**Layer palletizing robot**

**Who and why**
- Drinks and food packers who run their own palletizing lines and pay for their own repairs.
- They want a floor-standing robot arm, with its gripper, that lifts whole layers of packs. Hand stacking is slow and hurts backs.

**Load and reach**
- 160 kg at the tool face, gripper included, at 3.14 m from the base's turning axis.
- Layers of 42 shrink-wrapped packs (7 × 6), 1,200 × 1,000 × 270 mm, up to 90 kg. A pack may be missing.
- Pallet centre 2.2 m from the axis. Stack from a 150 mm deck to 2.0 m.

**Motion**
- Work all round the base. Half a turn, fully loaded, within 2.5 s.
- Turn a layer 180° either way.
- Keep it level within 0.5° and repeat within 1 mm.

**Site**
- Foot, with all controls, within 1.2 × 1.2 m, on a concrete floor with M20 anchors.
- At most 2,200 kg with gripper.
- Three-phase 400 V, 15 kW. Air at 6 bar.
- Indoors, 5 to 40 °C, cardboard dust, three shifts.

**Safety**
- Stop functions and teaching speed to ISO 10218-1.
- A layer must not fall when current or air fails.
- A control fault at full speed must not wreck the machine.

**Repairs**
- The customer's fitters change any motor within a shift and restore the axis positions without measuring instruments.
- Few kinds of costly spares.

**Interface**
- Tool face to ISO 9409-1-160-6-M10, so that customers can fit other grippers.

**Making and price**
- 400 a year.
- Middle-priced: cost matters, but downtime costs the customer more.
- We are a machine builder with our own foundry and machine shop. We can cut and harden gears, but not grind their teeth. Heat treatment of light alloys is sent out.

**Design reasoning**

**What hangs on the arm**

The gripper should weigh about 65 kg. With a 90 kg layer that makes 155 kg, just inside the 160. The layer only ever turns about a vertical axis, so I need four driven axes: base, shoulder, elbow and tool. A fifth motor could keep the tool level, but it would sit at the far end of the arm and could fail. Two parallelograms do the job without control.

I put the shoulder 390 mm out from the base axis and 1,630 above the floor, with links of 1,220 and 1,300, and the tool 250 beyond the wrist pivot. With the elbow bent by 10° the reach is 390 + 2,520 × cos 5° + 250 = 3,150 mm. The gripper holds the layer's top 553 below the wrist pivot. At 2.2 m, the first layer on the deck needs the lower arm 63° forward and the forearm 69° down. The top layer at 2.0 m needs 14° and 12°. Both lie well inside the ranges.

**Where the elbow's torque goes**

An elbow drive that reacts on the lower arm would load the shoulder with the forearm's moment too. Instead the drive sits between the forearm and a bell crank, which a rear link keeps level. The link takes the reaction. A motor down in the turret would relieve the elbow of some 95 kg, but would need a driving rod besides the levelling link. I accept the 95 × 9.81 × 1.22 = 1,140 N m.

The elbow then holds (160 + 65) × 9.81 × 1.3 + 70 × 9.81 × 0.55 = 3,250 N m, against 4,800 rated. The shoulder, with the lower arm level, has about 520 kg at the elbow and the arm's own 170 kg half way: 7,200 N m. The largest reducer I want to buy is rated at 7,000 and peaks at 17,500. Near that posture it is 3 % over, which stays open. Full balance by a counterweight 0.6 m behind the shoulder would need 7,200 / (9.81 × 0.6) = 1,220 kg and break the mass limit.

This sum also picks the materials. Crank, forearm and wrist body are A356-T6. Crank and forearm weigh about 120 kg; in iron of the same shape they would add some 200 kg and 2,400 N m at the shoulder. Turret, lower arm and rear link are ductile iron. The upper rod is aluminium, so it grows with the forearm and the tool stays level when warm.

**The rear link near dead centre**

The crank's short side is 608 mm long, but with the lower arm 100° forward its lever shrinks to 608 × sin 16.3° = 171 mm. At the elbow's peak of 12,250 N m the link pulls 72 kN. In the 55 mm journals of its pins, 27 mm from shoulder to mid-bearing gives 72,000 × 27 / 16,300 = 120 MPa, so they are 42CrMo4 with filleted shoulders.

The link also runs about 500 mm beside the elbow's bearings, whose load centres lie some 140 apart. The inner one sees 72 × (500/140 + 0.5) ≈ 290 kN, against a static rating of 655. Hence the pair of 32030 taper bearings on a 150 mm spindle. The crank's rear arm stays solid near its pin, because that overhung pull bends it sideways.

**Turning, with cables through the middle**

Base and tool need hollow reducers, so their motors stand beside the axis and drive through spur gears. We can't grind the flanks, so I put these gears ahead of the reducers. The base pair's 0.2 mm of backlash on a 130 mm radius, divided by 37.3, is 0.13 mm at full reach.

Loaded at full reach the arm has about 3,500 kg m² about the base. The 12,250 N m peak gives 3.5 rad/s², and half a turn at up to 130°/s takes 2.0 s. Base, shoulder and elbow share one 5.5 kW, 42 N m motor, so the customer stocks one spare for three axes. Its 55 N m brake holds 55 × 203.5 = 11,200 N m at the shoulder.

The arm's cables twist inside a steel tube through the base. Over 775 mm that is 232°/m at either end of the turn. I would rather have 200 for the 10 mm air hose, so it gets inspected. That takes 180 / 200 = 0.9 m between the clamps, unless the hose's maker allows 232; this is to be settled.

If control fails, a lug on the turret tips a dog onto a steel tube, which should fold at 180 kN over 60 mm. That takes 11 kJ against the arm's 9. The tube is cheap and is changed after a crash. Shoulder and elbow meet buffered posts. The tool axis has no stop but its software limits.

**Holding forty-two packs**

Side clamps alone would need about 90 × 9.81 / (2 × 0.3) = 1,470 N on each of two sides, which crushes packs and leaves the middle ones to friction. Forks need room under the layer. I lift by vacuum through a foam pad, and let four light flaps steady the sides.

The pad's openings are 50 mm wide at 85 pitch, about half a pack, so none straddles a joint between packs. A 3 mm hole above each throttles the leak. A missing inner pack opens four: roughly 190 l/min at 0.2 bar, from an ejector of 2,400 l/min free flow.

A corner pack covers only one opening. If that were 50 mm wide too, it would lie 58 mm off the pack's middle. Hanging still the pack would need 21 N / 1,963 mm² = 0.11 bar for its weight, and about 0.25 not to tip. At full reach and speed it is thrown outward with 41 N, and friction of 0.5 would hold that only above 0.5 bar. Braking at 3.5 rad/s² adds 28 N crosswise, 50 in all, which would take 0.62, and the ejector ends at 0.6. The foam's corner openings therefore grow outward to 80 mm, which cuts that to 0.62 × (50 / 80)² = 0.24. The other edge packs hang on two openings of 50 and need 0.62 / 2 = 0.31, so they are the gripper's weak spot.

A suction hose that turned with the gripper would wind up. The air therefore crosses the tool axis in a collar with two lip seals on the gripper's column, and a bought swivel takes the wrist's pitch. Signals and clamp air pass through a rotary joint in the hollow wrist.

**A foot that is also the cabinet**

The controller stands inside the pedestal, so the floor plate is 1,050 mm square. The controller slides out between the legs, so I leave out braces. Each base reversal puts 12,250 / (4 × 0.587) = 5.2 kN across each leg, so the legs are 120 × 120 × 12 hollow section, welded all round. I estimate 69 MPa of stress range at the worst weld, against a limit of 74. That is too close for an estimate: the stress must be worked out in detail before release, and the legs thickened if it is higher. A filtered fan blows into the cabinet and keeps dust out.

**Making and fitting**

At 400 a year the big links are sand castings with 2° of draft and 4 mm of machining stock, bored after casting. The heavy places of the turret may hide shrinkage, so the first one gets cut open. Plates are cut by laser, torch or plasma. Pins are turned and ground. Motors, reducers and bearings are bought.

The pedestal is welded first, then its register is bored. The base drive is lowered in as a unit, the controller slides in, and the turret follows. The shoulder's stop buffer goes on only after the reducer's screws, because it overhangs them. Then come lower arm, forearm, crank, rear link, wrist, upper rod and gripper.

Each axis is zeroed with a plain pin through reamed holes, or into a slotted block at the base. Two jobs are awkward: the base motor comes out only after the controller, and the arm must be propped before a shoulder or elbow motor comes off, since the brake leaves with it. A prop can slip, so both joints need lock pins that carry the arm meanwhile. If the motor is dead, a hoist must first bring the arm to their holes.

**Against the brief**

- 160 kg at 3.14 m: reach met, 3.15 m, or 3.14 with a layer. Holding torque at the shoulder is 3 % over its rating with the lower arm level: 200 / (9.81 × 1.22) = 17 kg must come off at the elbow, or the reducer's maker must allow it.
- Layer of 90 kg: about 155 kg with gripper, by estimate. With only 5 kg to spare, the gripper is to be weighed, and lightened if it exceeds 70 kg. Grip on corner packs and with a pack missing is to be tested.
- Stack from 150 mm to 2.0 m at 2.2 m: met.
- All round, half a turn in 2.5 s: the drive meets it with 2.0 s, or about 2.1 on 15 kW. At full reach the edge packs need 0.31 bar of the ejector's 0.6; whether all packs stay put is to be tested.
- Layer turned 180° either way: met, 270°.
- Level within 0.5°: by estimate met with a layer on, but only once the controller limits the shoulder's travel. At the ends of the shoulder's travel I estimate up to 0.8° as the rear link nears dead centre, so with a layer on the controller must keep the shoulder between 26° back and 80° forward (the model still has only the full range). There the link's lever is at least 608 × sin 36.3° = 360 mm instead of 171, and the tilt falls with its square: 0.8 × (171 / 360)² = 0.18°. At 80° the reach is still 390 + 1,220 × sin 80° + 1,300 + 250 = 3,141 mm.
- Repeat within 1 mm: to be tested.
- Foot: met, 1,050 mm square. Anchors: holes for eight M20 are there; their pull and shear, also in a crash, are to be worked out for the buyer's concrete.
- Mass: budgeted at 1,785 kg; adding up the pieces comes nearer 1,970. Under 2,200 either way.
- Supply: rated 400 V, 15 kVA. Full torque at full speed would draw 12,250 × 2.27 = 28 kW at the base, so the controller caps the drives to keep the robot within 15 kW; to be tested. Air is 6 bar. Heat over three shifts at 40 °C is to be tested.
- Life over three shifts: not shown; the hours of reducers and bearings must be worked out for the working cycle. Starting at 5 °C, and cardboard dust in the 3 mm holes above the pad and in the ejector, are to be tested.
- ISO 10218-1: two-channel stops are provided; assessment to come. The 250 mm/s in teaching rests on the processor alone, so the assessment must settle whether a safe speed monitor is needed.
- Layer held on failure: without current the ejector keeps drawing. Without air the need is missed: non-return valves hold only as long as the pad's leak allows, while the robot sets the layer down. How long that is with a full layer is to be tested; with a pack missing, 190 l/min into some 40 l of chamber cost 190 / 60 / 40 = 0.08 bar a second. The turret needs an air receiver behind a non-return valve, to feed the ejector until the layer is down; its size with a pack missing, and the room for it, are to be worked out. The pressure switch must move ahead of that valve, or the robot learns of the failure too late.
- Control fault: missed. By calculation the tube stops the base if its drive is off; to be tested. A drive still at its peak adds 12,250 × 0.2 rad = 2.5 kJ, too much. Thicker crush tubes must fold at 230 kN over the same 60 mm: 230 × 0.06 = 13.8 kJ, against 9 + 2.5 = 11.5. The dog, its lug and the base bearing are to be checked at that force. The posts at shoulder and elbow are sized for peak torque, not for the loaded arm at full speed, about 2.2 kJ at the shoulder; to be tested. Posts and buffers must be resized to take both at once, plus the arm's weight, up to 7,200 N m at the shoulder. The tool axis has no mechanical stop, but its lines cross by collar and rotary joint, so an overrun can't wind them up.
- Repairs: pins and the shared motor are there, but the four reducers all differ (are four kinds few enough for the buyer?); the one-shift motor change is to be tested. At shoulder and elbow a safe change is missed: the lock pins' size, and the room for their holes in the castings, are to be worked out.
- Tool face: pattern met, but the collar hangs 80 mm below it. Other grippers need a stem under 200 mm wide, or the collar taken off.
- Price: not costed.

**Lost air, hard stops and a propped arm**

The model below still lacks the air receiver with its valve and switch, the stronger stops and the arm's lock pins. All of them hold up release.

design.py (build123d, millimetres) builds the pieces and their assembly, and ends with product, the parts list, where each made piece names the folder of its shop programs. Its other words: bodies: what moves as one, the first standing still; joins: how the copies of a body hold; joints: a tree, each at 0 in the pose drawn; stops: copies that meet at the end of a range; loops: pins that close a linkage; couples: gears, screws, belts and cables; followers: pushed along until they touch; order: each copy with the way it comes from, and how far; show: about six seconds of the product at work; stands: false if it is held, hung or bolted down; mounted: what a wall, door or bench holds; yearly: how many are made in a year; spec: the ratings, loads, sizes and flows of such a product; drives: what moves each axis; tools: tool points with their payload; harnesses: wires and cables with their ends, holds and runs, cut to length; tolerances: datums, sizes and fits that matter, by piece. Part 1 of 7:

FILE: design.py
"""Four-axis palletizing robot, 160 kg at 3.14 m, with its pedestal, controller and vacuum layer gripper."""

import math
from functools import cache
from typing import NamedTuple

from build123d import *


# ---------------------------------------------------------------- axes
SHOULDER_X, SHOULDER_Z = 390, 1630
LOWER_ARM, FOREARM, WRIST_OFFSET = 1220, 1300, 250
REAR_PIN = (-545, 270)  # short side of the rear parallelogram
FRONT_PIN = (450, 230)  # short side of the upper parallelogram
SWIVEL, FOREARM_PITCH, TOOL_TURN = 11, -8, -48
J1_RANGE, J2_RANGE, J3_RANGE, J4_RANGE = (-180, 180), (-44, 100), (-126, 10), (-270, 270)

# ---------------------------------------------------------------- shop standards
DRAFT, STOCK, LEAD_IN, PILOT_PLAY, PRESS, CUP_PRESS, HEAVY_PRESS = 2, 4, 1, 0.04, 0.04, 0.03, 0.08
PITCH = {3: 0.5, 4: 0.7, 5: 0.8, 6: 1, 8: 1.25, 10: 1.5, 12: 1.75, 16: 2, 20: 2.5}
TAP_DRILL = {3: 2.5, 4: 3.3, 5: 4.2, 6: 5, 8: 6.8, 10: 8.5, 12: 10.2, 16: 14, 20: 17.5}
CLEAR = {3: 3.4, 4: 4.5, 5: 5.5, 6: 6.6, 8: 9, 10: 11, 12: 13.5, 16: 17.5, 20: 22}
HEAD = {3: 5.5, 4: 7, 5: 8.5, 6: 10, 8: 13, 10: 16, 12: 18, 16: 24, 20: 30}
SOCKET = {3: 2.5, 4: 3, 5: 4, 6: 5, 8: 6, 10: 8, 12: 10, 16: 14, 20: 17}
TOOLING_HOLE = 6.6  # takes the screws that hold a casting on the machine


# ---------------------------------------------------------------- motors, reducers, gears and pivots
class Motor(NamedTuple):
    """A flange servo motor: z = 0 is the flange face, the shaft points up, the sockets stand on the -x side."""
    size: float
    pilot: float
    circle: float
    screw: int
    tap: float  # depth of the screws' threads, which stay short of the grease
    flange: float
    shaft: tuple  # diameter, length
    key: tuple  # width, height above the shaft
    end_screw: int
    body: float
    cap: float
    stator: tuple  # outside, bore, top, length of the stack
    front_bearing: tuple  # bore, outside, width, z
    rear_bearing: tuple
    brake: tuple  # diameter, z, length
    sockets: float  # z of the mouths


BIG = Motor(176, 114.3, 200, 12, 20, 18, (35, 79), (10, 3), 10, 275, 65, (156, 102, -56, 130), (40, 80, 18, -30), (30, 62, 16, -223), (136, -268, 40), -215)
SMALL = Motor(130, 110, 145, 8, 15, 12, (24, 50), (8, 3), 8, 165, 40, (116, 78, -39, 60), (30, 55, 13, -22), (17, 40, 12, -127), (100, -160, 28), -130)
SHAFT_SHOULDER, CAP_WALL, SOCKET_STAND, SOCKET_SPREAD = 6, 3, 22, 19


class Reducer(NamedTuple):
    """A cycloidal reducer: z = 0 is the seat of its case, the output points up."""
    flange: tuple  # diameter, thickness
    pilot: float
    back: float
    front: float
    output: float
    case_screws: tuple  # count, circle, thread
    output_screws: tuple
    motor: Motor
    motor_z: float
    ports: tuple  # grease nipple and drain in the motor's face
    sleeve: tuple  # outside of the input and its end
    tube: float = 0  # the cable tube of a hollow one

    @property
    def outlet(self):
        """Where grease and air leave an upright one, through its output."""
        return 25 - self.output / 2, 0


# Sizes of the classes RV-500C, RV-700N, RV-500N and RV-100C
J1 = Reducer((570, 50), 490, 45, 120, 390, (24, 535, 12), (16, 260, 16), BIG, -175, ((-15, 90), (-15, -90)), (150, 0), 100)
J2 = Reducer((395, 45), 330, 45, 100, 290, (24, 368, 12), (16, 240, 16), BIG, -85, ((70, -112), (0, 130)), (56, 30))
J3 = Reducer((325, 40), 268, 35, 90, 235, (16, 300, 12), (12, 176, 16), BIG, -105, ((-45, -103), (45, 103)), (56, 10))
J4 = Reducer((250, 22), 200, 20, 54, 170, (12, 230, 8), (8, 126, 10), SMALL, -96, ((-45, 50), (-45, -50)), (80, 0), 50)
J1_RATIO, J2_RATIO, J3_RATIO, J4_RATIO = 37.34, 203.5, 144, 36.75
OUTPUT_PILOT, TUBE_FLANGE_T, TUBE_SCREW, TUBE_PLAY = 8, 7, 6, 0.02
ORING_CORD, GROOVE_DEPTH, GROOVE_W = 3, 2.35, 4  # squeezed by 22 %
GREASE_PORT, GREASE_WAY, OUTLET_RING = 8, 5, 10  # thread, bore and O-ring
# The output screws of J1 and J2 bear on spot faces in the iron
# Hardened washers keep the seats of J3's screws in the aluminium under 150 MPa at 105 and 45 kN, which pass 16000 N m by friction
OUTPUT_WASHER, CASE_WASHER = (17, 35, 5), (13, 24, 2.5)


class Stage(NamedTuple):
    """The spur stage ahead of a hollow reducer"""
    module: float
    pinion: int
    wheel: int
    width: float
    hub: float
    screws: tuple  # count, circle, thread
    input_z: float
    bearing: tuple  # bore, outside, width: it lies under the wheel's teeth and floats on the cable tube

    @property
    def centres(self):
        return self.module * (self.pinion + self.wheel) / 2

    @property
    def housing(self):
        """About the middle of N7."""
        return self.bearing[1] - CUP_PRESS


J1_STAGE = Stage(2.5, 26, 104, 30, 56, (6, 130, 8), -55, (J1.tube, 150, 16))  # ISO 15 16020
J4_STAGE = Stage(2, 40, 92, 20, 44, (6, 68, 5), -26, (J4.tube, 80, 10))  # ISO 15 16010
BACKLASH = 0.1


class Pivot(NamedTuple):
    """A pin in two tapered roller bearings, back to back: z = 0 is the face that carries the pin, the cap is on top."""
    bearing: tuple  # bore, outside, width
    cup: tuple  # bore of its narrow face, width
    spacer: float
    seal: tuple  # the pin's collar, outside, width
    cap: tuple  # diameter, thickness, height of its seat above the outer cone
    cap_screws: tuple  # count, circle, thread
    keeper: tuple  # diameter, thickness
    fillet: float  # between the journal and its shoulder

    @property
    def housing(self):
        """About the middle of N7."""
        return self.bearing[1] - CUP_PRESS

    @property
    def seal_depth(self):
        return self.seal[2] + 1

    @property
    def rib(self):
        """The bore of the rib that the seal is pressed against."""
        return self.seal[1] - 4

    @property
    def room(self):
        """The bore of the outer spacer and of the cap."""
        return min(self.seal[1], self.cup[0] - 3)

    @property
    def core(self):
        return self.rib - 2 * STOCK

    @property
    def cone_nose(self):
        return self.bearing[0] + (self.bearing[1] - self.bearing[0]) / 5

    @property
    def first(self):
        return EYE_GAP + self.seal_depth + 3

    @property
    def second(self):
        return self.first + self.bearing[2] + self.spacer

    @property
    def end(self):
        return self.second + self.bearing[2]

    @property
    def middle(self):
        return (self.first + self.end) / 2

    @property
    def cups(self):
        """The narrow faces of the cups, which the housing's shoulder and the cap's nose clamp."""
        inset = self.bearing[2] - self.cup[1]
        return self.first + inset, self.end - inset

    @property
    def top(self):
        return self.end + self.cap[2]

    @property
    def bores(self):
        """From the cap's seat down, each (diameter, to z): for the O-ring, the cups and the inner cone's cage."""
        return (self.bearing[1] + 2 * GROOVE_W, self.top - GROOVE_DEPTH), (self.housing, self.cups[0]), (self.cup[0], self.first)


EYE_GAP, CAP_ROOM, KEEPER_T, KEEPER_SCREW, BOSS_T, CONTACT_ANGLE = 4, 2, 10, 12, 60, 16
LINK_PIVOT = Pivot((45, 75, 20), (71, 15.5), 8, (52, 68, 8), (116, 14, 4), (4, 98, 6), (56, KEEPER_T), 1)  # the upper rod's ISO 355 32009, packed with grease for life
WRIST_PIVOT = Pivot((60, 95, 23), (90, 17.5), 62, (70, 85, 8), (140, 8, 12), (6, 118, 6), (84, KEEPER_T), 1.5)  # ISO 355 32012
# The rear link pulls with up to 72 kN: 120 MPa in the journals of its two pins, and 72 MPa at the mouths of their bosses
REAR_PIVOT = Pivot((55, 90, 23), (85, 17.5), 8, (65, 80, 8), (126, 14, 4), (4, 110, 6), (68, KEEPER_T), 1.5)  # ISO 355 32011, packed with grease for life
CRANK_PIN_ROOT, CRANK_PIN_FILLET, CRANK_PIN_FLANGE, CRANK_PIN_SCREWS, REAR_BOSS = 76, 3, (118, 12), (6, 100, 8), (128, 90)
# That pull acts 500 beside the elbow: 290 kN on the inner bearing, whose static rating is 655, 110 MPa in the spindle and 18 kN on a screw of its flange
ELBOW_PIVOT = Pivot((150, 225, 48), (216, 36), 42, (180, 220, 15), (270, 34, -8), (8, 248, 8), (170, 16), 2.5)  # ISO 355 32030

# ---------------------------------------------------------------- pedestal
PEDESTAL, PEDESTAL_H, LEG, RAIL_H = 950, 950, 120, 100
LEG_WALL, RAIL_WALL, TUBE_CORNER = 12, 8, 1.5  # hot-finished sections to EN 10210, whose corner radius is 1.5 walls; welded all round
FLOOR_PLATE, FLOOR_T, ANCHOR = 1050, 20, (480, 300)  # holes for the site's eight M20 anchors
DECK_T, TOP_PLATE, TOP_CORNER, TOP_T, TOP_OPENING, TOP_RECESS = 10, 900, 230, 30, 590, 5
TOP_Z = PEDESTAL_H + DECK_T + TOP_T
SEAT_Z, SEAT_D, SEAT_NECK, SEAT_SCREWS = 1060, 750, 704, (12, 650, 16)
SEAT_PILOT = (696, 8)  # diameter and height of the spigot that centres the seat in the top plate
BLOCK, BLOCK_Y, BLOCK_SCREWS, BLOCK_DOWEL, BLOCK_SLOT = (70, 50, 60), 415, 36, 10, 10
# The stop dog of J1 tips over by DOG_TILT each way, so that the turret's lug meets it 2 degrees past either end of a full turn
DOG_RADIUS, DOG_Z, DOG_T, DOG_FINGER, DOG_TILT = 412, 35, 25, (60, 218), 31
DOG_CHEEK, DOG_PIN, DOG_PIN_LENGTH, DOG_THREAD = (110, 70, 15), 20, 45, 16
FOOT_LUG, FOOT_LUG_TAPER, FOOT_LUG_FOOT = (80, 450), 7, -5  # the lug's width at the dog and its reach, the lean of its flanks, its underside
# There the dog lies on a steel tube, which folds at 180 kN over 60 mm: 11 kJ, against the 9 of the loaded arm at full reach and speed. It is changed after a crash
CRUSH_TUBE, CRUSH_HEAD, CRUSH_AT, CRUSH_LEAN = (49.8, 41, 118), (20, 4, 10), 150, 11  # outside, bore, length; the head's flat, cone and thickness; its place and lean on the dog
ANVIL_T, ANVIL_FOOT, ANVIL_FACE, ANVIL_SOCKET, CRUSH_SCREW = 60, (80, 225), 74, (50, 16), (6, 16)
# Each axis is zeroed where a gauge pin passes two reamed holes: J2 at J2_MASTERED, J3 and J4 at 0. That of J1 drops into a block's radial slot at 90 degrees
GAUGE_PIN, WRIST_GAUGE_PIN, J2_MASTERED, J2_GAUGE_RADIUS, J3_GAUGE_SPOT, J4_GAUGE_RISE = 12, 8, 40, 222, (165, 115), 10
J1_MOTOR_WAY = -40

# ---------------------------------------------------------------- links
# A link's x runs along it, its y lies in the plane of the arm, and its z points to the motor side from the plane of J1 and J4.
TURRET_Z = SEAT_Z + J1.front
SHOULDER = (SHOULDER_X, SHOULDER_Z - TURRET_Z)
HORN = (SHOULDER[0] + REAR_PIN[0], SHOULDER[1] + REAR_PIN[1])
REAR_FACE, FRONT_FACE = 210, 115  # the faces that carry the link pins
WALL_FAR, WALL_NEAR, WALL_PARTING, CUP_RIM, IRON_WALL = 150, 295, 168, 310, 12
WALL_OUTLINE = [(-440, 112, 50), (285, 138, 80), (380, 380, 140), (135, 650, -130), (*HORN, 70), (-425, 395, -135), (-445, 210, 50)]  # x, y, radius
WALL_ROUNDS = (36, 12)  # the edges of its near and its far face
HORN_LEAN = [(480, WALL_NEAR, 130), (645, REAR_FACE - 4, 60), (820, REAR_FACE - 4)]  # y, z, radius: the near face leans back into the horn
TAIL_SWEEP = [(-320, WALL_NEAR, 350), (-520, 245)]  # x, z, radius: it curves back toward the tail
FOOT_D, BARREL_D, CUP_D, CUP_WALL = 750, 416, 350, 14
TUB_ROWS = [(36, 0, 362), (75, -3, 322), (125, -14, 290), (190, -36, 263), (262, -58, 240)]  # height, middle, radius: the bell that rises from the foot and houses the cables
TUB_TOP, TUB_FLOOR, TUB_RIM, TUB_BLEND = TUB_ROWS[-1][0], 45, (32, 22), 8
HORN_ROOM = (-175, 520, 70)  # the core ends in the horn's root
WINDOW, WINDOW_AT = (320, 270), (-50, 285)
CONDUIT_X, CONDUIT_Y = -160, 402
STOP_RADIUS, STOP_ANGLE, OVERTRAVEL = 240, 185, 2
ELBOW_STOP_RADIUS, ELBOW_STOP_ANGLE, ELBOW_STOPS = 215, 173, (-62, 85)  # the forearm meets its buffer at these sums of J2 and J3
STOP_POST, STOP_SOCKET, STOP_BOSS_D, BUFFER = (80, 170), 80, 110, (120, 100)  # 220 MPa in the post at J2's peak torque
# A lug on the forearm's hub meets two buffers behind the bell crank, ahead of the upper rod at 18 degrees and the wrist motor at -138; 130 MPa in the posts at J3's peak torque
J3_STOP_RADIUS, J3_STOP_ANGLES, J3_POST, J3_SOCKET, J3_BOSS_D, J3_BUFFER = 218, (177, 17), (60, 84), 65, 100, (100, 70)

# x, far side, near side, half width, corner radius
LOWER_ARM_ROWS = [(0, -62, 42, 130, 24), (150, -70, 42, 114, 26), (300, -135, 34, 98, 30), (450, -185, 22, 92, 30), (660, -220, 6, 92, 30), (780, -250, 0, 108, 30), (900, -270, 0, 146, 30), (1040, -286, 0, 146, 30), (1220, -298, 0, 128, 30)]
ARM_HUB_D, ARM_HUB_FAR, ARM_FLANGE, ARM_HEAD_D, LEDGE, ARM_LUGS = 344, -92, 35, 286, 915, (-36, 32)
ARM_LID_SCREWS, CORE_HOLES, CORE_HOLE_D = (6, 308, 6), (480, 720), 80
LEDGE_WALL, LEDGE_FILLET, NECK_WEB = 18, 22, (700, 90)  # the neck's near wall runs on inside the arm as a web: its end, and the radius of the hollow in that end
LEDGE_RELIEF = 22  # the ledge's front corner is set back to this angle about the elbow, which leaves the folded forearm its buffer's stroke

CRANK_OUTLINE = [(*REAR_PIN, 68), (0, 0, 182), (*FRONT_PIN, 60), (0, 900, -706)]
CRANK_SEAT, CRANK_PARTING, CRANK_WALL, CRANK_HUB_D = 145, 161, 32, 346
CRANK_RIB, CRANK_RIM = (14, 4), (186, -24, 26, 44, 72)  # width and height of the rib along the front arm; radius and ends of the two arcs of the rim round the hub
CRANK_SOLID, CRANK_POCKET_ROUND = 190, 50  # the rear arm is solid this far from its pin, whose overhung load bends it sideways; the pocket's corners there
PIN_COVER_SCREWS = (6, 58, 5)

# x, underside, top, half width, corner radius
FOREARM_ROWS = [(-124, 24, 236, 72, 20), (-30, -60, 242, 72, 20), (100, -85, 230, 72, 20), (230, -28, 212, 74, 20), (400, -10, 154, 77, 20), (700, -48, 98, 73, 20), (1130, -86, 52, 64, 20), (1300, -64, 52, 61, 20)]
FOREARM_MID, FOREARM_WALL, FOREARM_HUB_D, FOREARM_FAR, FOREARM_FLANGE, FOREARM_EYE_D = -70, 11, 300, -148, 38, 146
SPINDLE_FLANGE, SPINDLE_SCREWS, SPINDLE_FACE = (272, 28), (24, 246, 12), -151
HUB_WINDOW = (48, 132)  # the hub's wall passes the rear link's moment to the spindle, and is open only between these angles, where the harness passes
GLAND_X, HOSE_CLAMPS = 1150, ((600, 117), (760, 94))
TAIL_COVER, TAIL_WINDOW = (170, 96), (110, 56)
PUMP, PUMP_FOOT = (210, 66, 60), (22, 6)  # the ejector's length, width and height; it lies on the far side of the tail

LINK_BOW, LINK_KNEE, LINK_EYE_D, LINK_FLANGE, LINK_WEB, LINK_CLAMPS = (98, 232), 58, 136, 15, 12, (340, 880)
LINK_CLAMP_Y, CLAMP_BAR = 146, (30, -44, 82, 4)  # the bar's width, ends and thickness
ROD_TUBE, ROD_SLEEVE, ROD_EYE_D, ROD_SOCKET = (54, 4), (60, 2.9, 100), 116, 9

DRUM_D, DRUM_TOP, DRUM_BOTTOM, J4_MOTOR_WAY = 280, -42, -187, 70
CHEEK_OUTLINE = [(0, 0, 66), (80, -90, 66), (250, -90, 40), (128, 10, -58)]
CHEEK_T, WRIST_FLANGE, WRIST_FLANGE_SCREWS = 38, (112, 10), (6, 94, 8)
CHEEK_SWEEP = [(82, CHEEK_T - 3, 45), (172, 112, 90), (300, 112)]  # x, z, radius: the near cheek swings out into the drum
# x, far side, near side, half width, corner radius: the horn grows out of the drum's wall
HORN_ROOT, HORN_ROWS, HORN_TIP_D = (280, -105), [(0, 88, 122, 28, 12), (70, 90, 134, 35, 12), (200, 110, 160, 56, 12), (300, 118, 172, 50, 12), (375, 118, 172, 40, 12)], 92
TOOL_D, TOOL_T, TOOL_PILOT, TOOL_SCREWS, TOOL_DOWEL = 200, 25, 100, (6, 160, 10), 10  # ISO 9409-1-160-6-M10
TOOL_SKIRT = (232, 32, 43)  # outside, rim and floor of the skirt that carries the gauge hole up into the drum
HOSE_D, CONDUIT_D, CLAMP_SCREW = 46, 35, 6
HARNESS_D, BUNDLE_D, WRIST_BUNDLE_D, CORES_D = 42.5, 21.5, 24, 28.5  # the arm harness with its cover at J1, at the elbow and at the wrist; its cores in the turret's tub

# ---------------------------------------------------------------- controller
CABINET, SHEET, LIP, DOOR_SCREWS = (380, 760, 460), 2, 22, (-330, 0, 330)
DUCT, DUCT_PITCH, DUCT_Z = (112, 40, 380), 122, 60
CHASSIS, CHASSIS_SCREWS = (344, 720, 8), (156, 90)
BOARD, BOARD_AT, BOARD_SCREWS, BOARD_POST = (130, 100, 1.6), (-85, 200), (60, 45), 10
STOP_BUTTON_AT, MODE_AT, MAINS_AT, HARNESS_SPOT, HARNESS_HOLE = (100, 360), (150, 415), (-100, 300), (12, 0), 64
ENTRY_BORES, GASKET = (((0, 0), CONDUIT_D), ((31, -5), 18)), (3, 2)  # spot and bore for each bundle; the door's gasket, free and squeezed
MAIN_SWITCH_AT, FENCE_AT, PENDANT_AT, FAN_AT, FAN = (-10, 300), (30, 400), (-50, 400), (100, 220), (120, 38, 105)  # the fan's size, depth and screws

# ---------------------------------------------------------------- gripper: z = 0 is the top of the layer
LAYER, PACKS, CHAMBER = (1200, 1000, 270), (7, 6), (1120, 920)
FOAM_T, SKIN_T, CHAMBER_TUBE = 20, 3, (20, 40, 2)
SUCTION_GRID, SUCTION_PITCH, SUCTION_HOLE, FOAM_HOLE, CORNER_HOLE = (12, 10), 85, 3, 50, 80  # the holes throttle what a missing pack lets in
RIB_AT, RIB_T, RIB_H, HEAD_PLATE, COLUMN_H, COLUMN_SCREWS = 150, 12, 102, (330, 660, 12), 156, (6, 232, 10)
HINGE_IN, HINGE_Z, LEVER, FLAP_ARM_T, FLAP_T, FLAP_DROP, FLAP_STROKE = 35, 92, 50, 10, 8, 205, 22
CYLINDER, CLEVIS_PIN, SHOULDER_SCREW, BUSH_WALL = (37, 200), 10, 12, 1
STRAP_DROP = 160  # the end clamps hold the top quarter of the layer
RISER, RISER_AT, BEND_AT, RELIEF_AT, SWITCH_AT, DIAL_AT = (96, 188), (378, -85), (-212, -330), (465, 285), (-380, -385), (212, -330)
FEED_SPOTS = [(297, -195), (382, -215), (467, -190), (300, 35)]  # where the riser's four tubes enter the chamber
END_BAR, END_BAR_X, STANDPIPE = (50, 700, 12), 535, 130
# The vacuum crosses J4 in a collar that hangs from the wrist and is sealed on the gripper's column, so that no hose turns with the gripper
COLLAR_D, COLLAR_SPIGOT, COLLAR_SCREW, COLLAR_SEAL, COLLAR_CHANNEL = 262, 17, 6, (200, 230, 15), 44
COLLAR_PIPE, PIPE_WAY, PIPE_SPREAD, PIPE_RISE = (38, 3, 190), 42, 10, 4  # outside, wall, length; the pair's direction from the arm's plane, and their angles
COLUMN_TUBE, AIR_HOLES, OUTLET_Z = (80, 70), (8, 25), 44  # the tube keeps the leads out of the vacuum
MAST, MAST_BEND, MAST_LEGS, MAST_LEAN = (20, 2), 45, (120, 375, 155), 25  # tube, radius of its bends, straights from the foot
MAST_WAY, MAST_SOCKET, MAST_SCREW_SIZE, MAST_SADDLE, MAST_PITCH = 110, 60, (8, 16), 60, 54
CHAMBER_Z = FOAM_T + SKIN_T
DECK_Z = CHAMBER_Z + CHAMBER_TUBE[1] + SKIN_T
HEAD_Z = DECK_Z + RIB_H + HEAD_PLATE[2]

# ---------------------------------------------------------------- frames
FLIP = Rot(180, 0, 0)
BASE = Rot(0, 0, -SWIVEL)
UPRIGHT = Rot(-90, 0, 0)  # z along a link's y
SIDEWAYS = Rot(90, 0, 0)  # y along a link's z
TURRET_AT = Pos(0, 0, TURRET_Z) * Rot(90, 0, 0)
ARM_AT = TURRET_AT * Pos(*SHOULDER) * Rot(0, 0, 90)
LINK_AT = TURRET_AT * Pos(*HORN) * Rot(0, 0, 90)
CRANK_AT = TURRET_AT * Pos(SHOULDER[0], SHOULDER[1] + LOWER_ARM)
FOREARM_AT = CRANK_AT * Rot(0, 0, FOREARM_PITCH)
ROD_AT = CRANK_AT * Pos(*FRONT_PIN) * Rot(0, 0, FOREARM_PITCH)
WRIST_AT = FOREARM_AT * Pos(FOREARM, 0) * Rot(0, 0, -FOREARM_PITCH)

# Drives and pivots in the frames of the links that carry them
J2_IN_TURRET = Pos(*SHOULDER, WALL_FAR) * FLIP
J3_IN_CRANK = Pos(0, 0, CRANK_SEAT) * FLIP
J4_IN_WRIST = Pos(WRIST_OFFSET, DRUM_TOP + J4.motor_z) * UPRIGHT * Rot(0, 0, J4_MOTOR_WAY) * FLIP
ELBOW_IN_FOREARM = Pos(0, 0, SPINDLE_FACE) * FLIP
PIVOT_IN_WRIST = Pos(0, 0, FOREARM_MID + (WRIST_PIVOT.top + EYE_GAP) / 2) * FLIP
STOP_IN_TURRET = Pos(*SHOULDER, WALL_FAR) * Rot(0, 0, STOP_ANGLE) * Pos(STOP_RADIUS, 0) * FLIP
STOP_IN_ARM = Pos(LOWER_ARM, 0, SPINDLE_FACE - 16) * Rot(0, 0, ELBOW_STOP_ANGLE) * Pos(ELBOW_STOP_RADIUS, 0)
FORK = WRIST_PIVOT.top + WRIST_PIVOT.cap[1] + EYE_GAP  # between the wrist's cheeks

J1_AT = BASE * Pos(0, 0, SEAT_Z) * Rot(0, 0, J1_MOTOR_WAY)
J2_AT, J3_AT, J4_AT = TURRET_AT * J2_IN_TURRET, CRANK_AT * J3_IN_CRANK, WRIST_AT * J4_IN_WRIST
J1_OUT = TURRET_AT * UPRIGHT * Pos(0, 0, -J1.front)
J2_OUT = ARM_AT * Pos(0, 0, WALL_FAR) * FLIP
J3_OUT = FOREARM_AT * J3_IN_CRANK
J4_OUT = J4_AT * Rot(0, 0, J4_MOTOR_WAY - TOOL_TURN)
GRIPPER = J4_OUT * Pos(0, 0, J4.front + TOOL_T + COLUMN_H + HEAD_Z) * FLIP


# ================================================================ features
def up(z):
    return Pos(0, 0, z)


def ring(count, circle, *_, start=None):
    """The spots of a bolt circle; they straddle the x axis unless start is given."""
    start = 180 / count if start is None else start
    return [polar(circle / 2, start + 360 * k / count) for k in range(count)]


def polar(radius, angle):
    return radius * math.cos(math.radians(angle)), radius * math.sin(math.radians(angle))


def grid(xs, ys):
    return [(x, y) for x in xs for y in ys]


def pair(half):
    return -half, half


def radial(angle, radius, z):
    """A frame on a round wall, whose z points outward."""
    return Rot(0, 0, angle) * Pos(radius, 0, z) * Rot(0, 90, 0)


def spread(at, spots):
    return [at * Pos(*spot) for spot in spots]


def polygon(corners, at=Location()):
    """A sketch through (x, y) or (x, y, radius) corners."""
    with BuildSketch() as sketch:
        Polygon(*[corner[:2] for corner in corners], align=None)
        for x, y, *radius in corners:
            if radius:
                fillet(sketch.vertices().sort_by_distance((x, y, 0))[0], radius[0])
    return at * sketch.sketch


def oblong(x0, x1, y0, y1, radius=0, at=Location()):
    return polygon([(x, y, radius) if radius else (x, y) for x, y in ((x0, y0), (x1, y0), (x1, y1), (x0, y1))], at)


def belt(circles, at=Location()):
    """A sketch that runs anticlockwise round (x, y, radius) circles; a negative radius is a hollow."""
    runs = []
    for (x0, y0, r0), (x1, y1, r1) in zip(circles, circles[1:] + circles[:1]):
        way = math.atan2(y1 - y0, x1 - x0) + math.asin((r0 - r1) / math.hypot(x1 - x0, y1 - y0))
        out = Vector(math.sin(way), -math.cos(way))
        runs.append((Vector(x0, y0) + out * r0, Vector(x1, y1) + out * r1))
    with BuildSketch() as sketch:
        with BuildLine():
            for (a, b), (c, _) in zip(runs, runs[1:] + runs[:1]):
                Line(a, b)
                TangentArc(b, c, tangent=b - a)
        make_face()
    return at * sketch.sketch


def turn(outline, at=Location(), mode=Mode.ADD):
    """Revolves an outline of (radius, z) corners."""
    revolve(polygon(outline, at * Rot(90, 0, 0)), Axis.Z.located(at), mode=mode)


def barrel(d, z0, z1, at=Location(), mode=Mode.ADD, bore=0):
    turn([(bore / 2, z0), (d / 2, z0), (d / 2, z1), (bore / 2, z1)], at, mode)


def slab(x0, x1, y0, y1, z0, z1, radius=0, at=Location(), mode=Mode.ADD):
    extrude(oblong(x0, x1, y0, y1, radius, at * up(z0)), z1 - z0, mode=mode)


def faired(rows, count):
    """Rows at even steps, on curves through the given ones that never overshoot."""
    rates = [[(v - u) / (b[0] - a[0]) for u, v in zip(a, b)] for a, b in zip(rows, rows[1:])]
    slopes = [rates[0], *([2 * p * q / (p + q) if p * q > 0 else 0 for p, q in zip(a, b)] for a, b in zip(rates, rates[1:])), rates[-1]]

    def row(x):
        k = max(i for i in range(len(rows) - 1) if rows[i][0] <= x)
        h = rows[k + 1][0] - rows[k][0]
        t = (x - rows[k][0]) / h
        return [(1 + 2 * t) * (1 - t) ** 2 * a + t * (1 - t) ** 2 * h * p + t * t * (3 - 2 * t) * b + t * t * (t - 1) * h * q for a, b, p, q in zip(rows[k], rows[k + 1], slopes[k], slopes[k + 1])]

    return lambda x0, x1: [row(x0 + (x1 - x0) * i / (count - 1)) for i in range(count)]


def beam(rows, at=Location(), wall=0, span=None, mode=Mode.ADD):
    """Lofts a cast beam along x through (x, y0, y1, half width in z, corner radius), drafted both ways from z = 0."""
    sections = []
    for x, y0, y1, half, radius in faired(rows, 17)(*(span or (rows[0][0], rows[-1][0]))):
        y0, y1, half, radius = y0 + wall, y1 - wall, half - wall, radius - wall * 0.7
        lean = half * math.tan(math.radians(DRAFT))
        corners = [(y0, 0), (y0 + lean, -half, radius), (y1 - lean, -half, radius), (y1, 0), (y1 - lean, half, radius), (y0 + lean, half, radius)]
        sections.append(polygon(corners, at * Plane.YZ.offset(x).location).face())
    loft(sections, mode=mode)


def drafted(sketch, above, below, at=Location(), taper=DRAFT):
    """Extrudes a sketch both ways from the parting, with draft."""
    with BuildPart() as part:
        extrude(sketch, below, taper=taper)
        mirror(about=Plane.XY, mode=Mode.REPLACE)
        if above:
            extrude(sketch, above, taper=taper)
    add(at * part.part)


def boss(d, z0, z1, parting, at=Location(), radius=6):
    """A cast barrel, drafted both ways from the parting."""
    lean = math.tan(math.radians(DRAFT))
    turn([(0, z0), (d / 2 - (parting - z0) * lean, z0, radius), (d / 2, parting), (d / 2 - (z1 - parting) * lean, z1, radius), (0, z1)], at)


class Seat(NamedTuple):
    """A machined face with stepped bores: z points out of the finished face."""
    at: Location
    face: float  # the diameter that is faced
    bores: tuple = ()  # diameter, depth
    sharp: float = 0  # a bore that has no lead-in, as its edge is a narrow shoulder


class Holes(NamedTuple):
    """Like holes: z points out of the face that they enter."""
    at: Location
    spots: list
    d: float
    depth: float
    kind: str = "plain"  # plain, tapped or reamed
    through: bool = False
    counterbore: tuple = ()  # diameter, depth
    countersink: float = 0

    @property
    def drilled(self):
        """Diameter and full depth of the drill."""
        if self.kind == "tapped":
            return TAP_DRILL[self.d], self.depth + 3 * PITCH[self.d]
        return (self.d - (0.2 if self.d <= 13 else 0.5), self.depth + 0.5) if self.kind == "reamed" else (self.d, self.depth)


def tapped(at, spots, size, depth, through=False):
    return Holes(at, spots, size, depth, "tapped", through)


def passing(at, spots, size, depth, sunk=0, washer=0):
    return Holes(at, spots, CLEAR[size], depth, through=True, counterbore=((washer or HEAD[size]) + 2, sunk) if sunk else ())


def gauge_hole(at, spot, depth, through=False, d=GAUGE_PIN):
    return Holes(at, [spot], d, depth, "reamed", through)


def grease_port(at, depth, through=True):
    """A thread for a nipple or a plug, and the way behind it."""
    return [tapped(at, [(0, 0)], GREASE_PORT, 11), Holes(at, [(0, 0)], GREASE_WAY, depth, through=through)]


def countersunk(at, spots, size, depth):
    return Holes(at, spots, CLEAR[size], depth, through=True, countersink=2.24 * size)


def tooling(at, spots, depth):
    return Holes(at, spots, TOOLING_HOLE, depth, through=True)


def bore(seats):
    for seat in seats:
        outline, z = [(0, 2 * STOCK), (seat.face / 2, 2 * STOCK), (seat.face / 2, 0)], 0
        for d, depth in seat.bores:
            mouth = [(d / 2, z)] if d == seat.sharp else [(d / 2 + LEAD_IN, z), (d / 2, z - LEAD_IN)]
            outline += mouth + [(d / 2, -depth)]
            z = -depth
        turn(outline + [(0, z)], seat.at, Mode.SUBTRACT)


def drill(patterns):
    for holes in patterns:
        r, (core, deep) = holes.d / 2, holes.drilled
        outline = [(0, 0), (r, 0)]
        if holes.counterbore:
            outline = [(0, 0), (holes.counterbore[0] / 2, 0), (holes.counterbore[0] / 2, -holes.counterbore[1]), (r, -holes.counterbore[1])]
        if holes.countersink:
            outline = [(0, 0), (holes.countersink / 2, 0), (r, r - holes.countersink / 2)]
        outline.append((r, -holes.depth))
        if not holes.through and core < holes.d:
            outline += [(core / 2, -holes.depth), (core / 2, -deep)]
        outline.append((0, -holes.depth if holes.through else -deep - 0.3 * core))
        with BuildPart() as tool:
            turn(outline)
        add([at * tool.part.solid() for at in spread(holes.at, holes.spots)], mode=Mode.SUBTRACT)


def clamp_spots(d):
    return grid([0], pair(d / 2 + 13))


def motor_face(reducer, stage=None):
    """The motor's flange in its reducer's frame."""
    return Pos(stage.centres if stage else 0, 0, reducer.motor_z)


def drive_holes(at, reducer, wall, stage=None):
    """The screws of the motor and of the cable tube, and two grease ports, in the casting that carries a drive. J1 and J4 are filled until grease leaves the plug on their output."""
    motor, face = reducer.motor, at * motor_face(reducer) * FLIP
    holes = [tapped(at * motor_face(reducer, stage) * FLIP, ring(4, motor.circle), motor.screw, motor.tap), tapped(face, [(x, -y) for x, y in reducer.ports], 8, wall, True)]
    return holes + [tapped(face, tube_spots(reducer), TUBE_SCREW, 11)] if reducer.tube else holes


def tube_spots(reducer):
    return ring(4, reducer.tube + 26)


def tube_seat(at, reducer, face, depth):
    """The cable tube's flange squeezes an O-ring in the step."""
    return Seat(at * motor_face(reducer) * FLIP, face, ((reducer.tube + 2 + 2 * GROOVE_W, GROOVE_DEPTH), (reducer.tube + 2, depth)))


def eye_seats(at, pivot, face):
    """The bearings' bore from one side and the seal's from the other; a rib that is as wide as the cage's room is bored with it."""
    bores, rib_end = (pivot.bores[:2], pivot.cups[0]) if pivot.rib == pivot.cup[0] else (pivot.bores, pivot.first)
    return [Seat(at * up(pivot.top), face, tuple((d, round(pivot.top - z, 2)) for d, z in bores), pivot.cup[0]),
            Seat(at * up(EYE_GAP) * FLIP, face, ((pivot.seal[1], pivot.seal_depth), (pivot.rib, rib_end)), pivot.rib)]


def pivot_outlet(at, pivot, d, angle):
    """Grease and air leave between the inner bearing and the seal; the plug is out while the nipple is used"""
    return grease_port(at * radial(angle, d / 2, pivot.first + 2), (d - pivot.cup[0]) / 2 + 1)


def stop_seat(at, face):
    return Seat(at, face, ((STOP_POST[0], STOP_SOCKET),))


def stop_lug(radius, angle, side, *back):
    """A lug whose radial face meets a buffer that stands at this angle; side 1 is anticlockwise of it"""
    face = angle + side * math.degrees(math.asin(BUFFER[0] / 2 / radius))
    return polygon([polar(radius - 85, face), (*polar(radius + 18, face), 10), *back][::side])


def cap_holes(at, pivot):
    return tapped(at * up(pivot.top), ring(*pivot.cap_screws), pivot.cap_screws[2], 2 * pivot.cap_screws[2] + 3)


PIN_ROOT = LINK_PIVOT.bearing[0]


def pin_core(at, root=PIN_ROOT, length=BOSS_T):
    barrel(root - 2 * STOCK, -length - 20, 20, at)


def pin_seats(at, face, root=PIN_ROOT, length=BOSS_T):
    """Both faces and the bore of a boss that carries a link pin."""
    return [Seat(at, face, ((root, length + 1),)), Seat(at * up(-length) * FLIP, face)]


def flange_seat(at):
    """The back of a boss that carries a pin of the rear link."""
    return at * up(-REAR_BOSS[1]) * FLIP


def rear_boss(at, parting):
    boss(REAR_BOSS[0], -REAR_BOSS[1] - STOCK, STOCK, parting - REAR_FACE, at, 3)


def rear_seats(at):
    return pin_seats(flange_seat(at), REAR_BOSS[0] + 8, CRANK_PIN_ROOT, REAR_BOSS[1])


def flange_holes(at):
    return tapped(flange_seat(at), ring(*CRANK_PIN_SCREWS), CRANK_PIN_SCREWS[2], 26)


# ================================================================ castings: skin, cored room, seats and holes
SEAT_FOOT, SEAT_SPIGOT = TOP_Z - TOP_RECESS - SEAT_Z, SEAT_PILOT[0] - 2 * PILOT_PLAY
J1_SEAT_SEATS = [
    Seat(Location(), SEAT_D + 10, ((J1.pilot, J1.back + 4),)),
    Seat(up(SEAT_FOOT) * FLIP, SEAT_NECK + 10),
    Seat(motor_face(J1, J1_STAGE) * FLIP, 264, ((BIG.pilot, 36),)),
    tube_seat(Location(), J1, 230, 36),
]
J1_SEAT_HOLES = [
    tapped(Location(), ring(*J1.case_screws), J1.case_screws[2], 24),
    passing(Location(), ring(*SEAT_SCREWS), SEAT_SCREWS[2], -SEAT_FOOT),
    *drive_holes(Location(), J1, 34, J1_STAGE),
]
POT_D = 530  # the gear case under the reducer


@cache
def j1_seat_skin():
    floor, foot = J1.motor_z, SEAT_FOOT - STOCK
    with BuildPart() as part:
        turn([(0, floor + 6), (POT_D / 2 - 40, floor + 6, 4), (POT_D / 2 - 36, floor - STOCK - 1), (POT_D / 2 - 8, floor - STOCK - 1), (POT_D / 2, -36, 8), (298, -36, 8), (300, foot), (SEAT_NECK / 2 - 1, foot), (SEAT_NECK / 2 + 1, -42, 6), (SEAT_D / 2 - 1, -42, 6), (SEAT_D / 2, -20), (SEAT_D / 2 - 1, -6, 5), (348, -6), (342, STOCK), (0, STOCK)])
        drafted(belt([(0, 0, 114), (J1_STAGE.centres + 62, -62, 34), (J1_STAGE.centres + 62, 62, 34)]), 0, STOCK - floor - 30, up(-30))
    return part.part


@cache
def j1_seat_room():
    floor = J1.motor_z
    with BuildPart() as part:
        turn([(0, floor + 20), (J1.pilot / 2 - 8, floor + 20, 16), (J1.pilot / 2 - STOCK, 30), (0, 30)])
        extrude(belt([(0, 0, 112), (250, -60, 40), (250, 60, 40)], up(floor)), 34, taper=DRAFT, mode=Mode.SUBTRACT)
        barrel(J1.tube - 8, floor - 30, 0)
        barrel(BIG.pilot - 10, floor - 30, 0, Pos(J1_STAGE.centres, 0))
    return part.part


def make_j1_seat():
    with BuildPart() as part:
        add(j1_seat_skin())
        add(j1_seat_room(), mode=Mode.SUBTRACT)
        bore(J1_SEAT_SEATS[:1] + J1_SEAT_SEATS[2:])
        barrel(SEAT_NECK + 10, SEAT_FOOT - 2 * STOCK, SEAT_FOOT, mode=Mode.SUBTRACT, bore=TOP_OPENING)
        barrel(SEAT_NECK + 10, SEAT_FOOT, SEAT_FOOT + SEAT_PILOT[1], mode=Mode.SUBTRACT, bore=SEAT_SPIGOT)
        drill(J1_SEAT_HOLES + J1_SEAT_TOOLING)
    return part.part


J1_SEAT_TOOLING = [tooling(up(-6), ring(6, SEAT_D - 24), 36)]

FOOT = UPRIGHT  # the turret's foot, z up from the output of J1
COVER_AT = Pos(*WINDOW_AT, WALL_NEAR)
COVER_SPOTS = grid((-WINDOW[0] / 2 - 12, 0, WINDOW[0] / 2 + 12), pair(WINDOW[1] / 2 + 14)) + grid(pair(WINDOW[0] / 2 + 12), [0])
LID_AT = Pos(TUB_ROWS[-1][1], 0)
LID_SPOTS = [(TUB_ROWS[-1][1] + x, y) for x, y in (polar(TUB_ROWS[-1][2] - 19, angle) for angle in range(-20, 201, 55))]
BRACKET_SPOTS = grid([-85], pair(24))
HORN_PIN = Pos(*HORN, REAR_FACE)
J1_OUTLET = FOOT * Pos(*J1.outlet, TUB_FLOOR)
TURRET_GAUGE = Pos(SHOULDER[0], SHOULDER[1] - J2_GAUGE_RADIUS, WALL_FAR + STOCK) * FLIP
TURRET_SEATS = [
    Seat(FOOT * up(-OUTPUT_PILOT) * FLIP, 450, ((J1.output, OUTPUT_PILOT),)),
    Seat(J2_IN_TURRET, BARREL_D + 10, ((J2.pilot, J2.back + 4),)),
    stop_seat(STOP_IN_TURRET, STOP_BOSS_D + 10),
    Seat(Pos(*SHOULDER, CUP_RIM), BARREL_D + 10),
    Seat(J2_IN_TURRET * motor_face(J2) * FLIP, 300, ((BIG.pilot, 36),)),
    *rear_seats(HORN_PIN),
]
TURRET_HOLES = [
    passing(FOOT * up(TUB_FLOOR), ring(*J1.output_screws), J1.output_screws[2], TUB_FLOOR, 3),
    tapped(J2_IN_TURRET, ring(*J2.case_screws), J2.case_screws[2], 24),
    *drive_holes(J2_IN_TURRET, J2, 34),
    *grease_port(J1_OUTLET, TUB_FLOOR),
    flange_holes(HORN_PIN),
    gauge_hole(FOOT * up(TUB_FLOOR), (BLOCK_Y, 0), TUB_FLOOR - FOOT_LUG_FOOT, True),
    gauge_hole(TURRET_GAUGE, (0, 0), 20),
    tapped(COVER_AT, COVER_SPOTS, 6, IRON_WALL, True),
    tapped(FOOT * up(TUB_TOP), LID_SPOTS, 6, 12),
    tapped(FOOT * up(TUB_FLOOR), BRACKET_SPOTS, 6, 12),
]
TURRET_TOOLING = [tooling(up(WALL_FAR + STOCK) * FLIP, grid((-170, -90, -10, 70), (-310, -380)), IRON_WALL + 1)]


def bell(wall, bottom, top):
    sections = [FOOT * Pos(x, 0, height) * Face(Wire.make_circle(radius - wall)) for height, x, radius in faired(TUB_ROWS, 7)(bottom, top)]
    with BuildPart() as part:
        loft(sections)
    return part.part


def side_wall(outline, wall):
    """Tail, flank and horn in one body, or the room in it."""
    far = WALL_FAR + STOCK + wall
    with BuildPart() as part:
        if wall:
            extrude(belt(outline, up(far)), WALL_NEAR - far, taper=DRAFT)
        else:
            drafted(belt(outline), WALL_NEAR + 10 - WALL_PARTING, WALL_PARTING - far, up(WALL_PARTING))
        for line, start, plane in ((HORN_LEAN, 0, Plane.YZ.location), (TAIL_SWEEP, 600, SIDEWAYS)):
            near = [(u, z - wall, *bend) for u, z, *bend in [(start, WALL_NEAR), *line]]
            extrude(polygon([(start, 0), *near, (line[-1][0], 0)], plane), 900, both=True, mode=Mode.INTERSECT)
        front = [face for face in part.faces() if face.normal_at().Z > 0.5]
        fillet([edge for edge in part.edges() if sum(edge in face.edges() for face in front) == 1], WALL_ROUNDS[0] - wall)
        fillet(part.edges().group_by(Axis.Z)[0], WALL_ROUNDS[1])
    return part.part


def foot_lug():
    """Meets the stop dog, and flares back to the hub"""
    def flank(x):
        return x, FOOT_LUG[0] / 2 + (DOG_RADIUS - x) * math.tan(math.radians(FOOT_LUG_TAPER))

    half = [(*flank(FOOT_LUG[1]), 6), (*flank(FOOT_D / 2 + 5), 20), (270, 130, 40), (150, 130)]
    return polygon(half + [(x, -y, *radius) for x, y, *radius in half[::-1]])


@cache
def turret_skin():
    with BuildPart() as part:
        add(side_wall(WALL_OUTLINE, 0))
        add(bell(0, TUB_ROWS[0][0], TUB_TOP))
        fillet(part.edges(Select.NEW), TUB_BLEND)
        rear_boss(HORN_PIN, WALL_PARTING)
        # shoulder housing with the motor's cup
        barrel(CUP_D + 10, WALL_PARTING + 10, CUP_RIM, Pos(*SHOULDER), Mode.SUBTRACT)
        floor = WALL_FAR - J2.motor_z
        turn([(0, WALL_FAR - STOCK), (BARREL_D / 2 - 1, WALL_FAR - STOCK, 5), (BARREL_D / 2, WALL_PARTING), (BARREL_D / 2 - 2, WALL_PARTING + 35, 150), (CUP_D / 2 + CUP_WALL, CUP_RIM + STOCK, 7), (CUP_D / 2, CUP_RIM + STOCK, 5),
              (CUP_D / 2 - 4, floor - 3, 12), (149, floor - 3), (146, floor + STOCK), (0, floor + STOCK)], Pos(*SHOULDER))
        boss(STOP_BOSS_D, -60, STOCK - 1, WALL_FAR - WALL_PARTING, STOP_IN_TURRET, 3)
        # foot
        turn([(0, -OUTPUT_PILOT - STOCK), (215, -OUTPUT_PILOT - STOCK), (222, 26, 10), (345, 26, 6), (352, 5), (FOOT_D / 2, 5, 5), (FOOT_D / 2 - 2, TUB_FLOOR, 18), (0, TUB_FLOOR)], FOOT)
        extrude(FOOT * up(FOOT_LUG_FOOT) * foot_lug(), TUB_FLOOR - FOOT_LUG_FOOT)
        for y in pair(FOOT_D / 2):  # flats to stand on in the machine
            slab(*pair(100), y - 7, y + 7, 0, TUB_FLOOR, at=FOOT, mode=Mode.SUBTRACT)
    return part.part

@cache
def turret_room():
    inner = WALL_FAR + STOCK + IRON_WALL
    with BuildPart() as part:
        add(side_wall([HORN_ROOM if (x, y) == HORN else (x, y, r - IRON_WALL) for x, y, r in WALL_OUTLINE], IRON_WALL))
        barrel(BARREL_D - 22, 0, CUP_RIM, Pos(*SHOULDER), Mode.SUBTRACT)
        barrel(STOP_BOSS_D, -STOP_SOCKET - 9, 0, STOP_IN_TURRET, Mode.SUBTRACT)
        barrel(60, -36, 0, TURRET_GAUGE, Mode.SUBTRACT)
        barrel(STOP_POST[0] - 2 * STOCK, -STOP_SOCKET - 12, 30, STOP_IN_TURRET)
        slab(*pair(WINDOW[0] / 2), *pair(WINDOW[1] / 2), -30, 10, 30, COVER_AT)
        slab(-260, -155, -70, 50, WALL_NEAR - 56, WALL_NEAR - IRON_WALL - 2, 15, Pos(*SHOULDER) * Rot(0, 0, 20))  # cable way into the cup
        add(turret_tub())
        slab(-190, 90, 130, TUB_TOP - TUB_RIM[1] - 2, WALL_FAR - 20, inner + 20, 30)  # cable way from the tub
        barrel(J1.tube + 10, -40, TUB_FLOOR + 10, FOOT)
        barrel(J1.output - 2 * STOCK, -40, -STOCK, FOOT)
        barrel(J1.output_screws[1] - 50, -40, 2, FOOT)
        barrel(J2.pilot - 2 * STOCK, J2.motor_z + 34, 30, J2_IN_TURRET)
        barrel(BIG.pilot - 10, J2.motor_z - 20, 0, J2_IN_TURRET)
        pin_core(HORN_PIN, CRANK_PIN_ROOT, REAR_BOSS[1])
    return part.part


def turret_tub():
    """The room in the bell; the side wall's far skin runs through it down to the foot"""
    with BuildPart() as part:
        add(bell(IRON_WALL + 3, TUB_FLOOR, TUB_TOP - TUB_RIM[1]))
        extrude(FOOT * up(TUB_TOP - 40) * lid_outline(TUB_RIM[0], WALL_FAR - 8), 80)
        slab(*pair(FOOT_D / 2), 0, TUB_TOP, WALL_FAR + 2, WALL_FAR + STOCK + IRON_WALL, mode=Mode.SUBTRACT)
    return part.part


def lid_outline(inset, near):
    """A circle with a flat toward the side wall."""
    with BuildSketch() as sketch:
        with Locations(LID_AT):
            Circle(TUB_ROWS[-1][2] - inset)
        split(bisect_by=Plane.XZ.offset(near), keep=Keep.BOTTOM)
        fillet(sketch.vertices().group_by(Axis.Y)[0], 15)
    return sketch.sketch


def make_turret():
    with BuildPart() as part:
        add(turret_skin())
        add(turret_room(), mode=Mode.SUBTRACT)
        bore(TURRET_SEATS)
        drill(TURRET_HOLES + TURRET_TOOLING)
    return part.part


ARM_FACE = WALL_FAR - J2.front
ELBOW_IN_ARM = Pos(LOWER_ARM, 0) * ELBOW_IN_FOREARM
ARM_LID_AT = up(ARM_HUB_FAR) * FLIP
LEDGE_LINE = (LEDGE - 6, 40), (LEDGE + 30, SPINDLE_FACE - 12)
LIFTING_HOLE = Plane(Line(*[(x, 105, z) for x, z in LEDGE_LINE]) @ 0.52, (0, 1, 0), (LEDGE_LINE[0][1] - LEDGE_LINE[1][1], 0, LEDGE_LINE[1][0] - LEDGE_LINE[0][0])).location
ELBOW_OUTLET = pivot_outlet(ELBOW_IN_ARM, ELBOW_PIVOT, ARM_HEAD_D, 45)
LOWER_ARM_SEATS = [
    Seat(up(ARM_FACE + OUTPUT_PILOT), ARM_HUB_D + 10, ((J2.output, OUTPUT_PILOT),)),
    stop_seat(STOP_IN_ARM, STOP_POST[0] + 10),
    *eye_seats(ELBOW_IN_ARM, ELBOW_PIVOT, ARM_HEAD_D + 10),
]
LOWER_ARM_HOLES = [
    passing(up(ARM_FACE - ARM_FLANGE - 3) * FLIP, ring(*J2.output_screws), J2.output_screws[2], ARM_FLANGE + 3, 3),
    cap_holes(ELBOW_IN_ARM, ELBOW_PIVOT),
    tapped(LIFTING_HOLE, [(0, 0)], 20, 22, True),
    gauge_hole(up(ARM_LUGS[1]), polar(J2_GAUGE_RADIUS, 180 + J2_MASTERED), ARM_LUGS[1] - ARM_LUGS[0], True),
    tapped(ARM_LID_AT, ring(*ARM_LID_SCREWS), ARM_LID_SCREWS[2], 12),
    *ELBOW_OUTLET,
]
LOWER_ARM_TOOLING = [tooling(up(50), [(215, 124), (-130, -146)], 100), tooling(up(-155), grid([1000], pair(85)), 140)]


def arm_lugs():
    """A pad on the rear flank and a lug under the hub."""
    back, forward = (STOP_ANGLE - 90 + end + over for end, over in zip(J2_RANGE, pair(OVERTRAVEL)))
    with BuildPart() as part:
        drafted(oblong(*pair(400), *ARM_LUGS), 250, 250, SIDEWAYS)
        outlines = stop_lug(STOP_RADIUS, back, -1, (310, 84), (180, 84)) + stop_lug(STOP_RADIUS, forward, 1, (-186, -170, 14), (-20, -160))
        extrude(outlines, 50, both=True, mode=Mode.INTERSECT)
    return part.part


def arm_ledge(wall):
    """Cuts the step in which the forearm swings."""
    (x0, near), (x1, neck) = LEDGE_LINE
    extrude(polygon([(x0 - wall, near), (x1 - wall, neck - wall, LEDGE_FILLET + wall), (LOWER_ARM + 10, neck - wall), (LOWER_ARM + 10, near)], SIDEWAYS), 200, both=True, mode=Mode.SUBTRACT)
    relief = Pos(LOWER_ARM, 0) * Rot(0, 0, LEDGE_RELIEF - 90) * SIDEWAYS
    extrude(polygon([(-wall, near), (-wall, neck - wall, LEDGE_FILLET + wall), (100, neck - wall), (100, near)], relief), 450, mode=Mode.SUBTRACT)


def neck_web():
    (end, hollow), (x, neck) = NECK_WEB, LEDGE_LINE[1]
    with BuildPart() as part:
        slab(end, x + LEDGE_FILLET, *pair(200), neck - LEDGE_WALL, neck)
        barrel(2 * hollow, neck - LEDGE_WALL, neck, Pos(end, 0), Mode.SUBTRACT)
    return part.part


@cache
def lower_arm_skin():
    with BuildPart() as part:
        beam(LOWER_ARM_ROWS, SIDEWAYS)
        arm_ledge(0)
        turn([(0, ARM_HUB_FAR), (ARM_HUB_D / 2, ARM_HUB_FAR, 4), (ARM_HUB_D / 2, ARM_FACE + OUTPUT_PILOT + STOCK, 8), (0, ARM_FACE + OUTPUT_PILOT + STOCK)])
        fillet(part.edges(Select.NEW), 6)
        turn([(0, EYE_GAP - STOCK), (ARM_HEAD_D / 2, EYE_GAP - STOCK, 9), (ARM_HEAD_D / 2, ELBOW_PIVOT.top + STOCK, 9), (0, ELBOW_PIVOT.top + STOCK)], ELBOW_IN_ARM)
        add(arm_lugs())
    return part.part


@cache
def lower_arm_room():
    with BuildPart() as part:
        beam(LOWER_ARM_ROWS, SIDEWAYS, IRON_WALL, (185, LOWER_ARM - 60))
        arm_ledge(LEDGE_WALL)
        add(neck_web(), mode=Mode.SUBTRACT)
        barrel(ARM_HEAD_D - 10, -200, 200, ELBOW_IN_ARM, Mode.SUBTRACT)
        barrel(STOP_BOSS_D, -STOP_SOCKET - 40, 0, STOP_IN_ARM, Mode.SUBTRACT)
        barrel(STOP_POST[0] - 2 * STOCK, -STOP_SOCKET - 10, 30, STOP_IN_ARM)
        turn([(0, ARM_HUB_FAR - 30), (142, ARM_HUB_FAR - 30), (142, ARM_FACE - ARM_FLANGE - 3, 6), (80, ARM_FACE - ARM_FLANGE - 3), (80, ARM_FACE + STOCK), (J2.output / 2 - STOCK, ARM_FACE + STOCK), (J2.output / 2 - STOCK, ARM_FACE + 40), (0, ARM_FACE + 40)])
        slab(100, 220, -50, 50, -52, 5)
        for x in CORE_HOLES:
            barrel(CORE_HOLE_D, -260, -100, Pos(x, 0))
        barrel(ELBOW_PIVOT.core, -20, ELBOW_PIVOT.top + 30, ELBOW_IN_ARM)
    return part.part


def make_lower_arm():
    with BuildPart() as part:
        add(lower_arm_skin())
        add(lower_arm_room(), mode=Mode.SUBTRACT)
        bore(LOWER_ARM_SEATS)
        drill(LOWER_ARM_HOLES + LOWER_ARM_TOOLING)
    return part.part


CRANK_FACE = CRANK_SEAT - J3.motor_z
CRANK_REAR_PIN, CRANK_FRONT_PIN = Pos(*REAR_PIN, REAR_FACE), Pos(*FRONT_PIN, FRONT_FACE) * FLIP
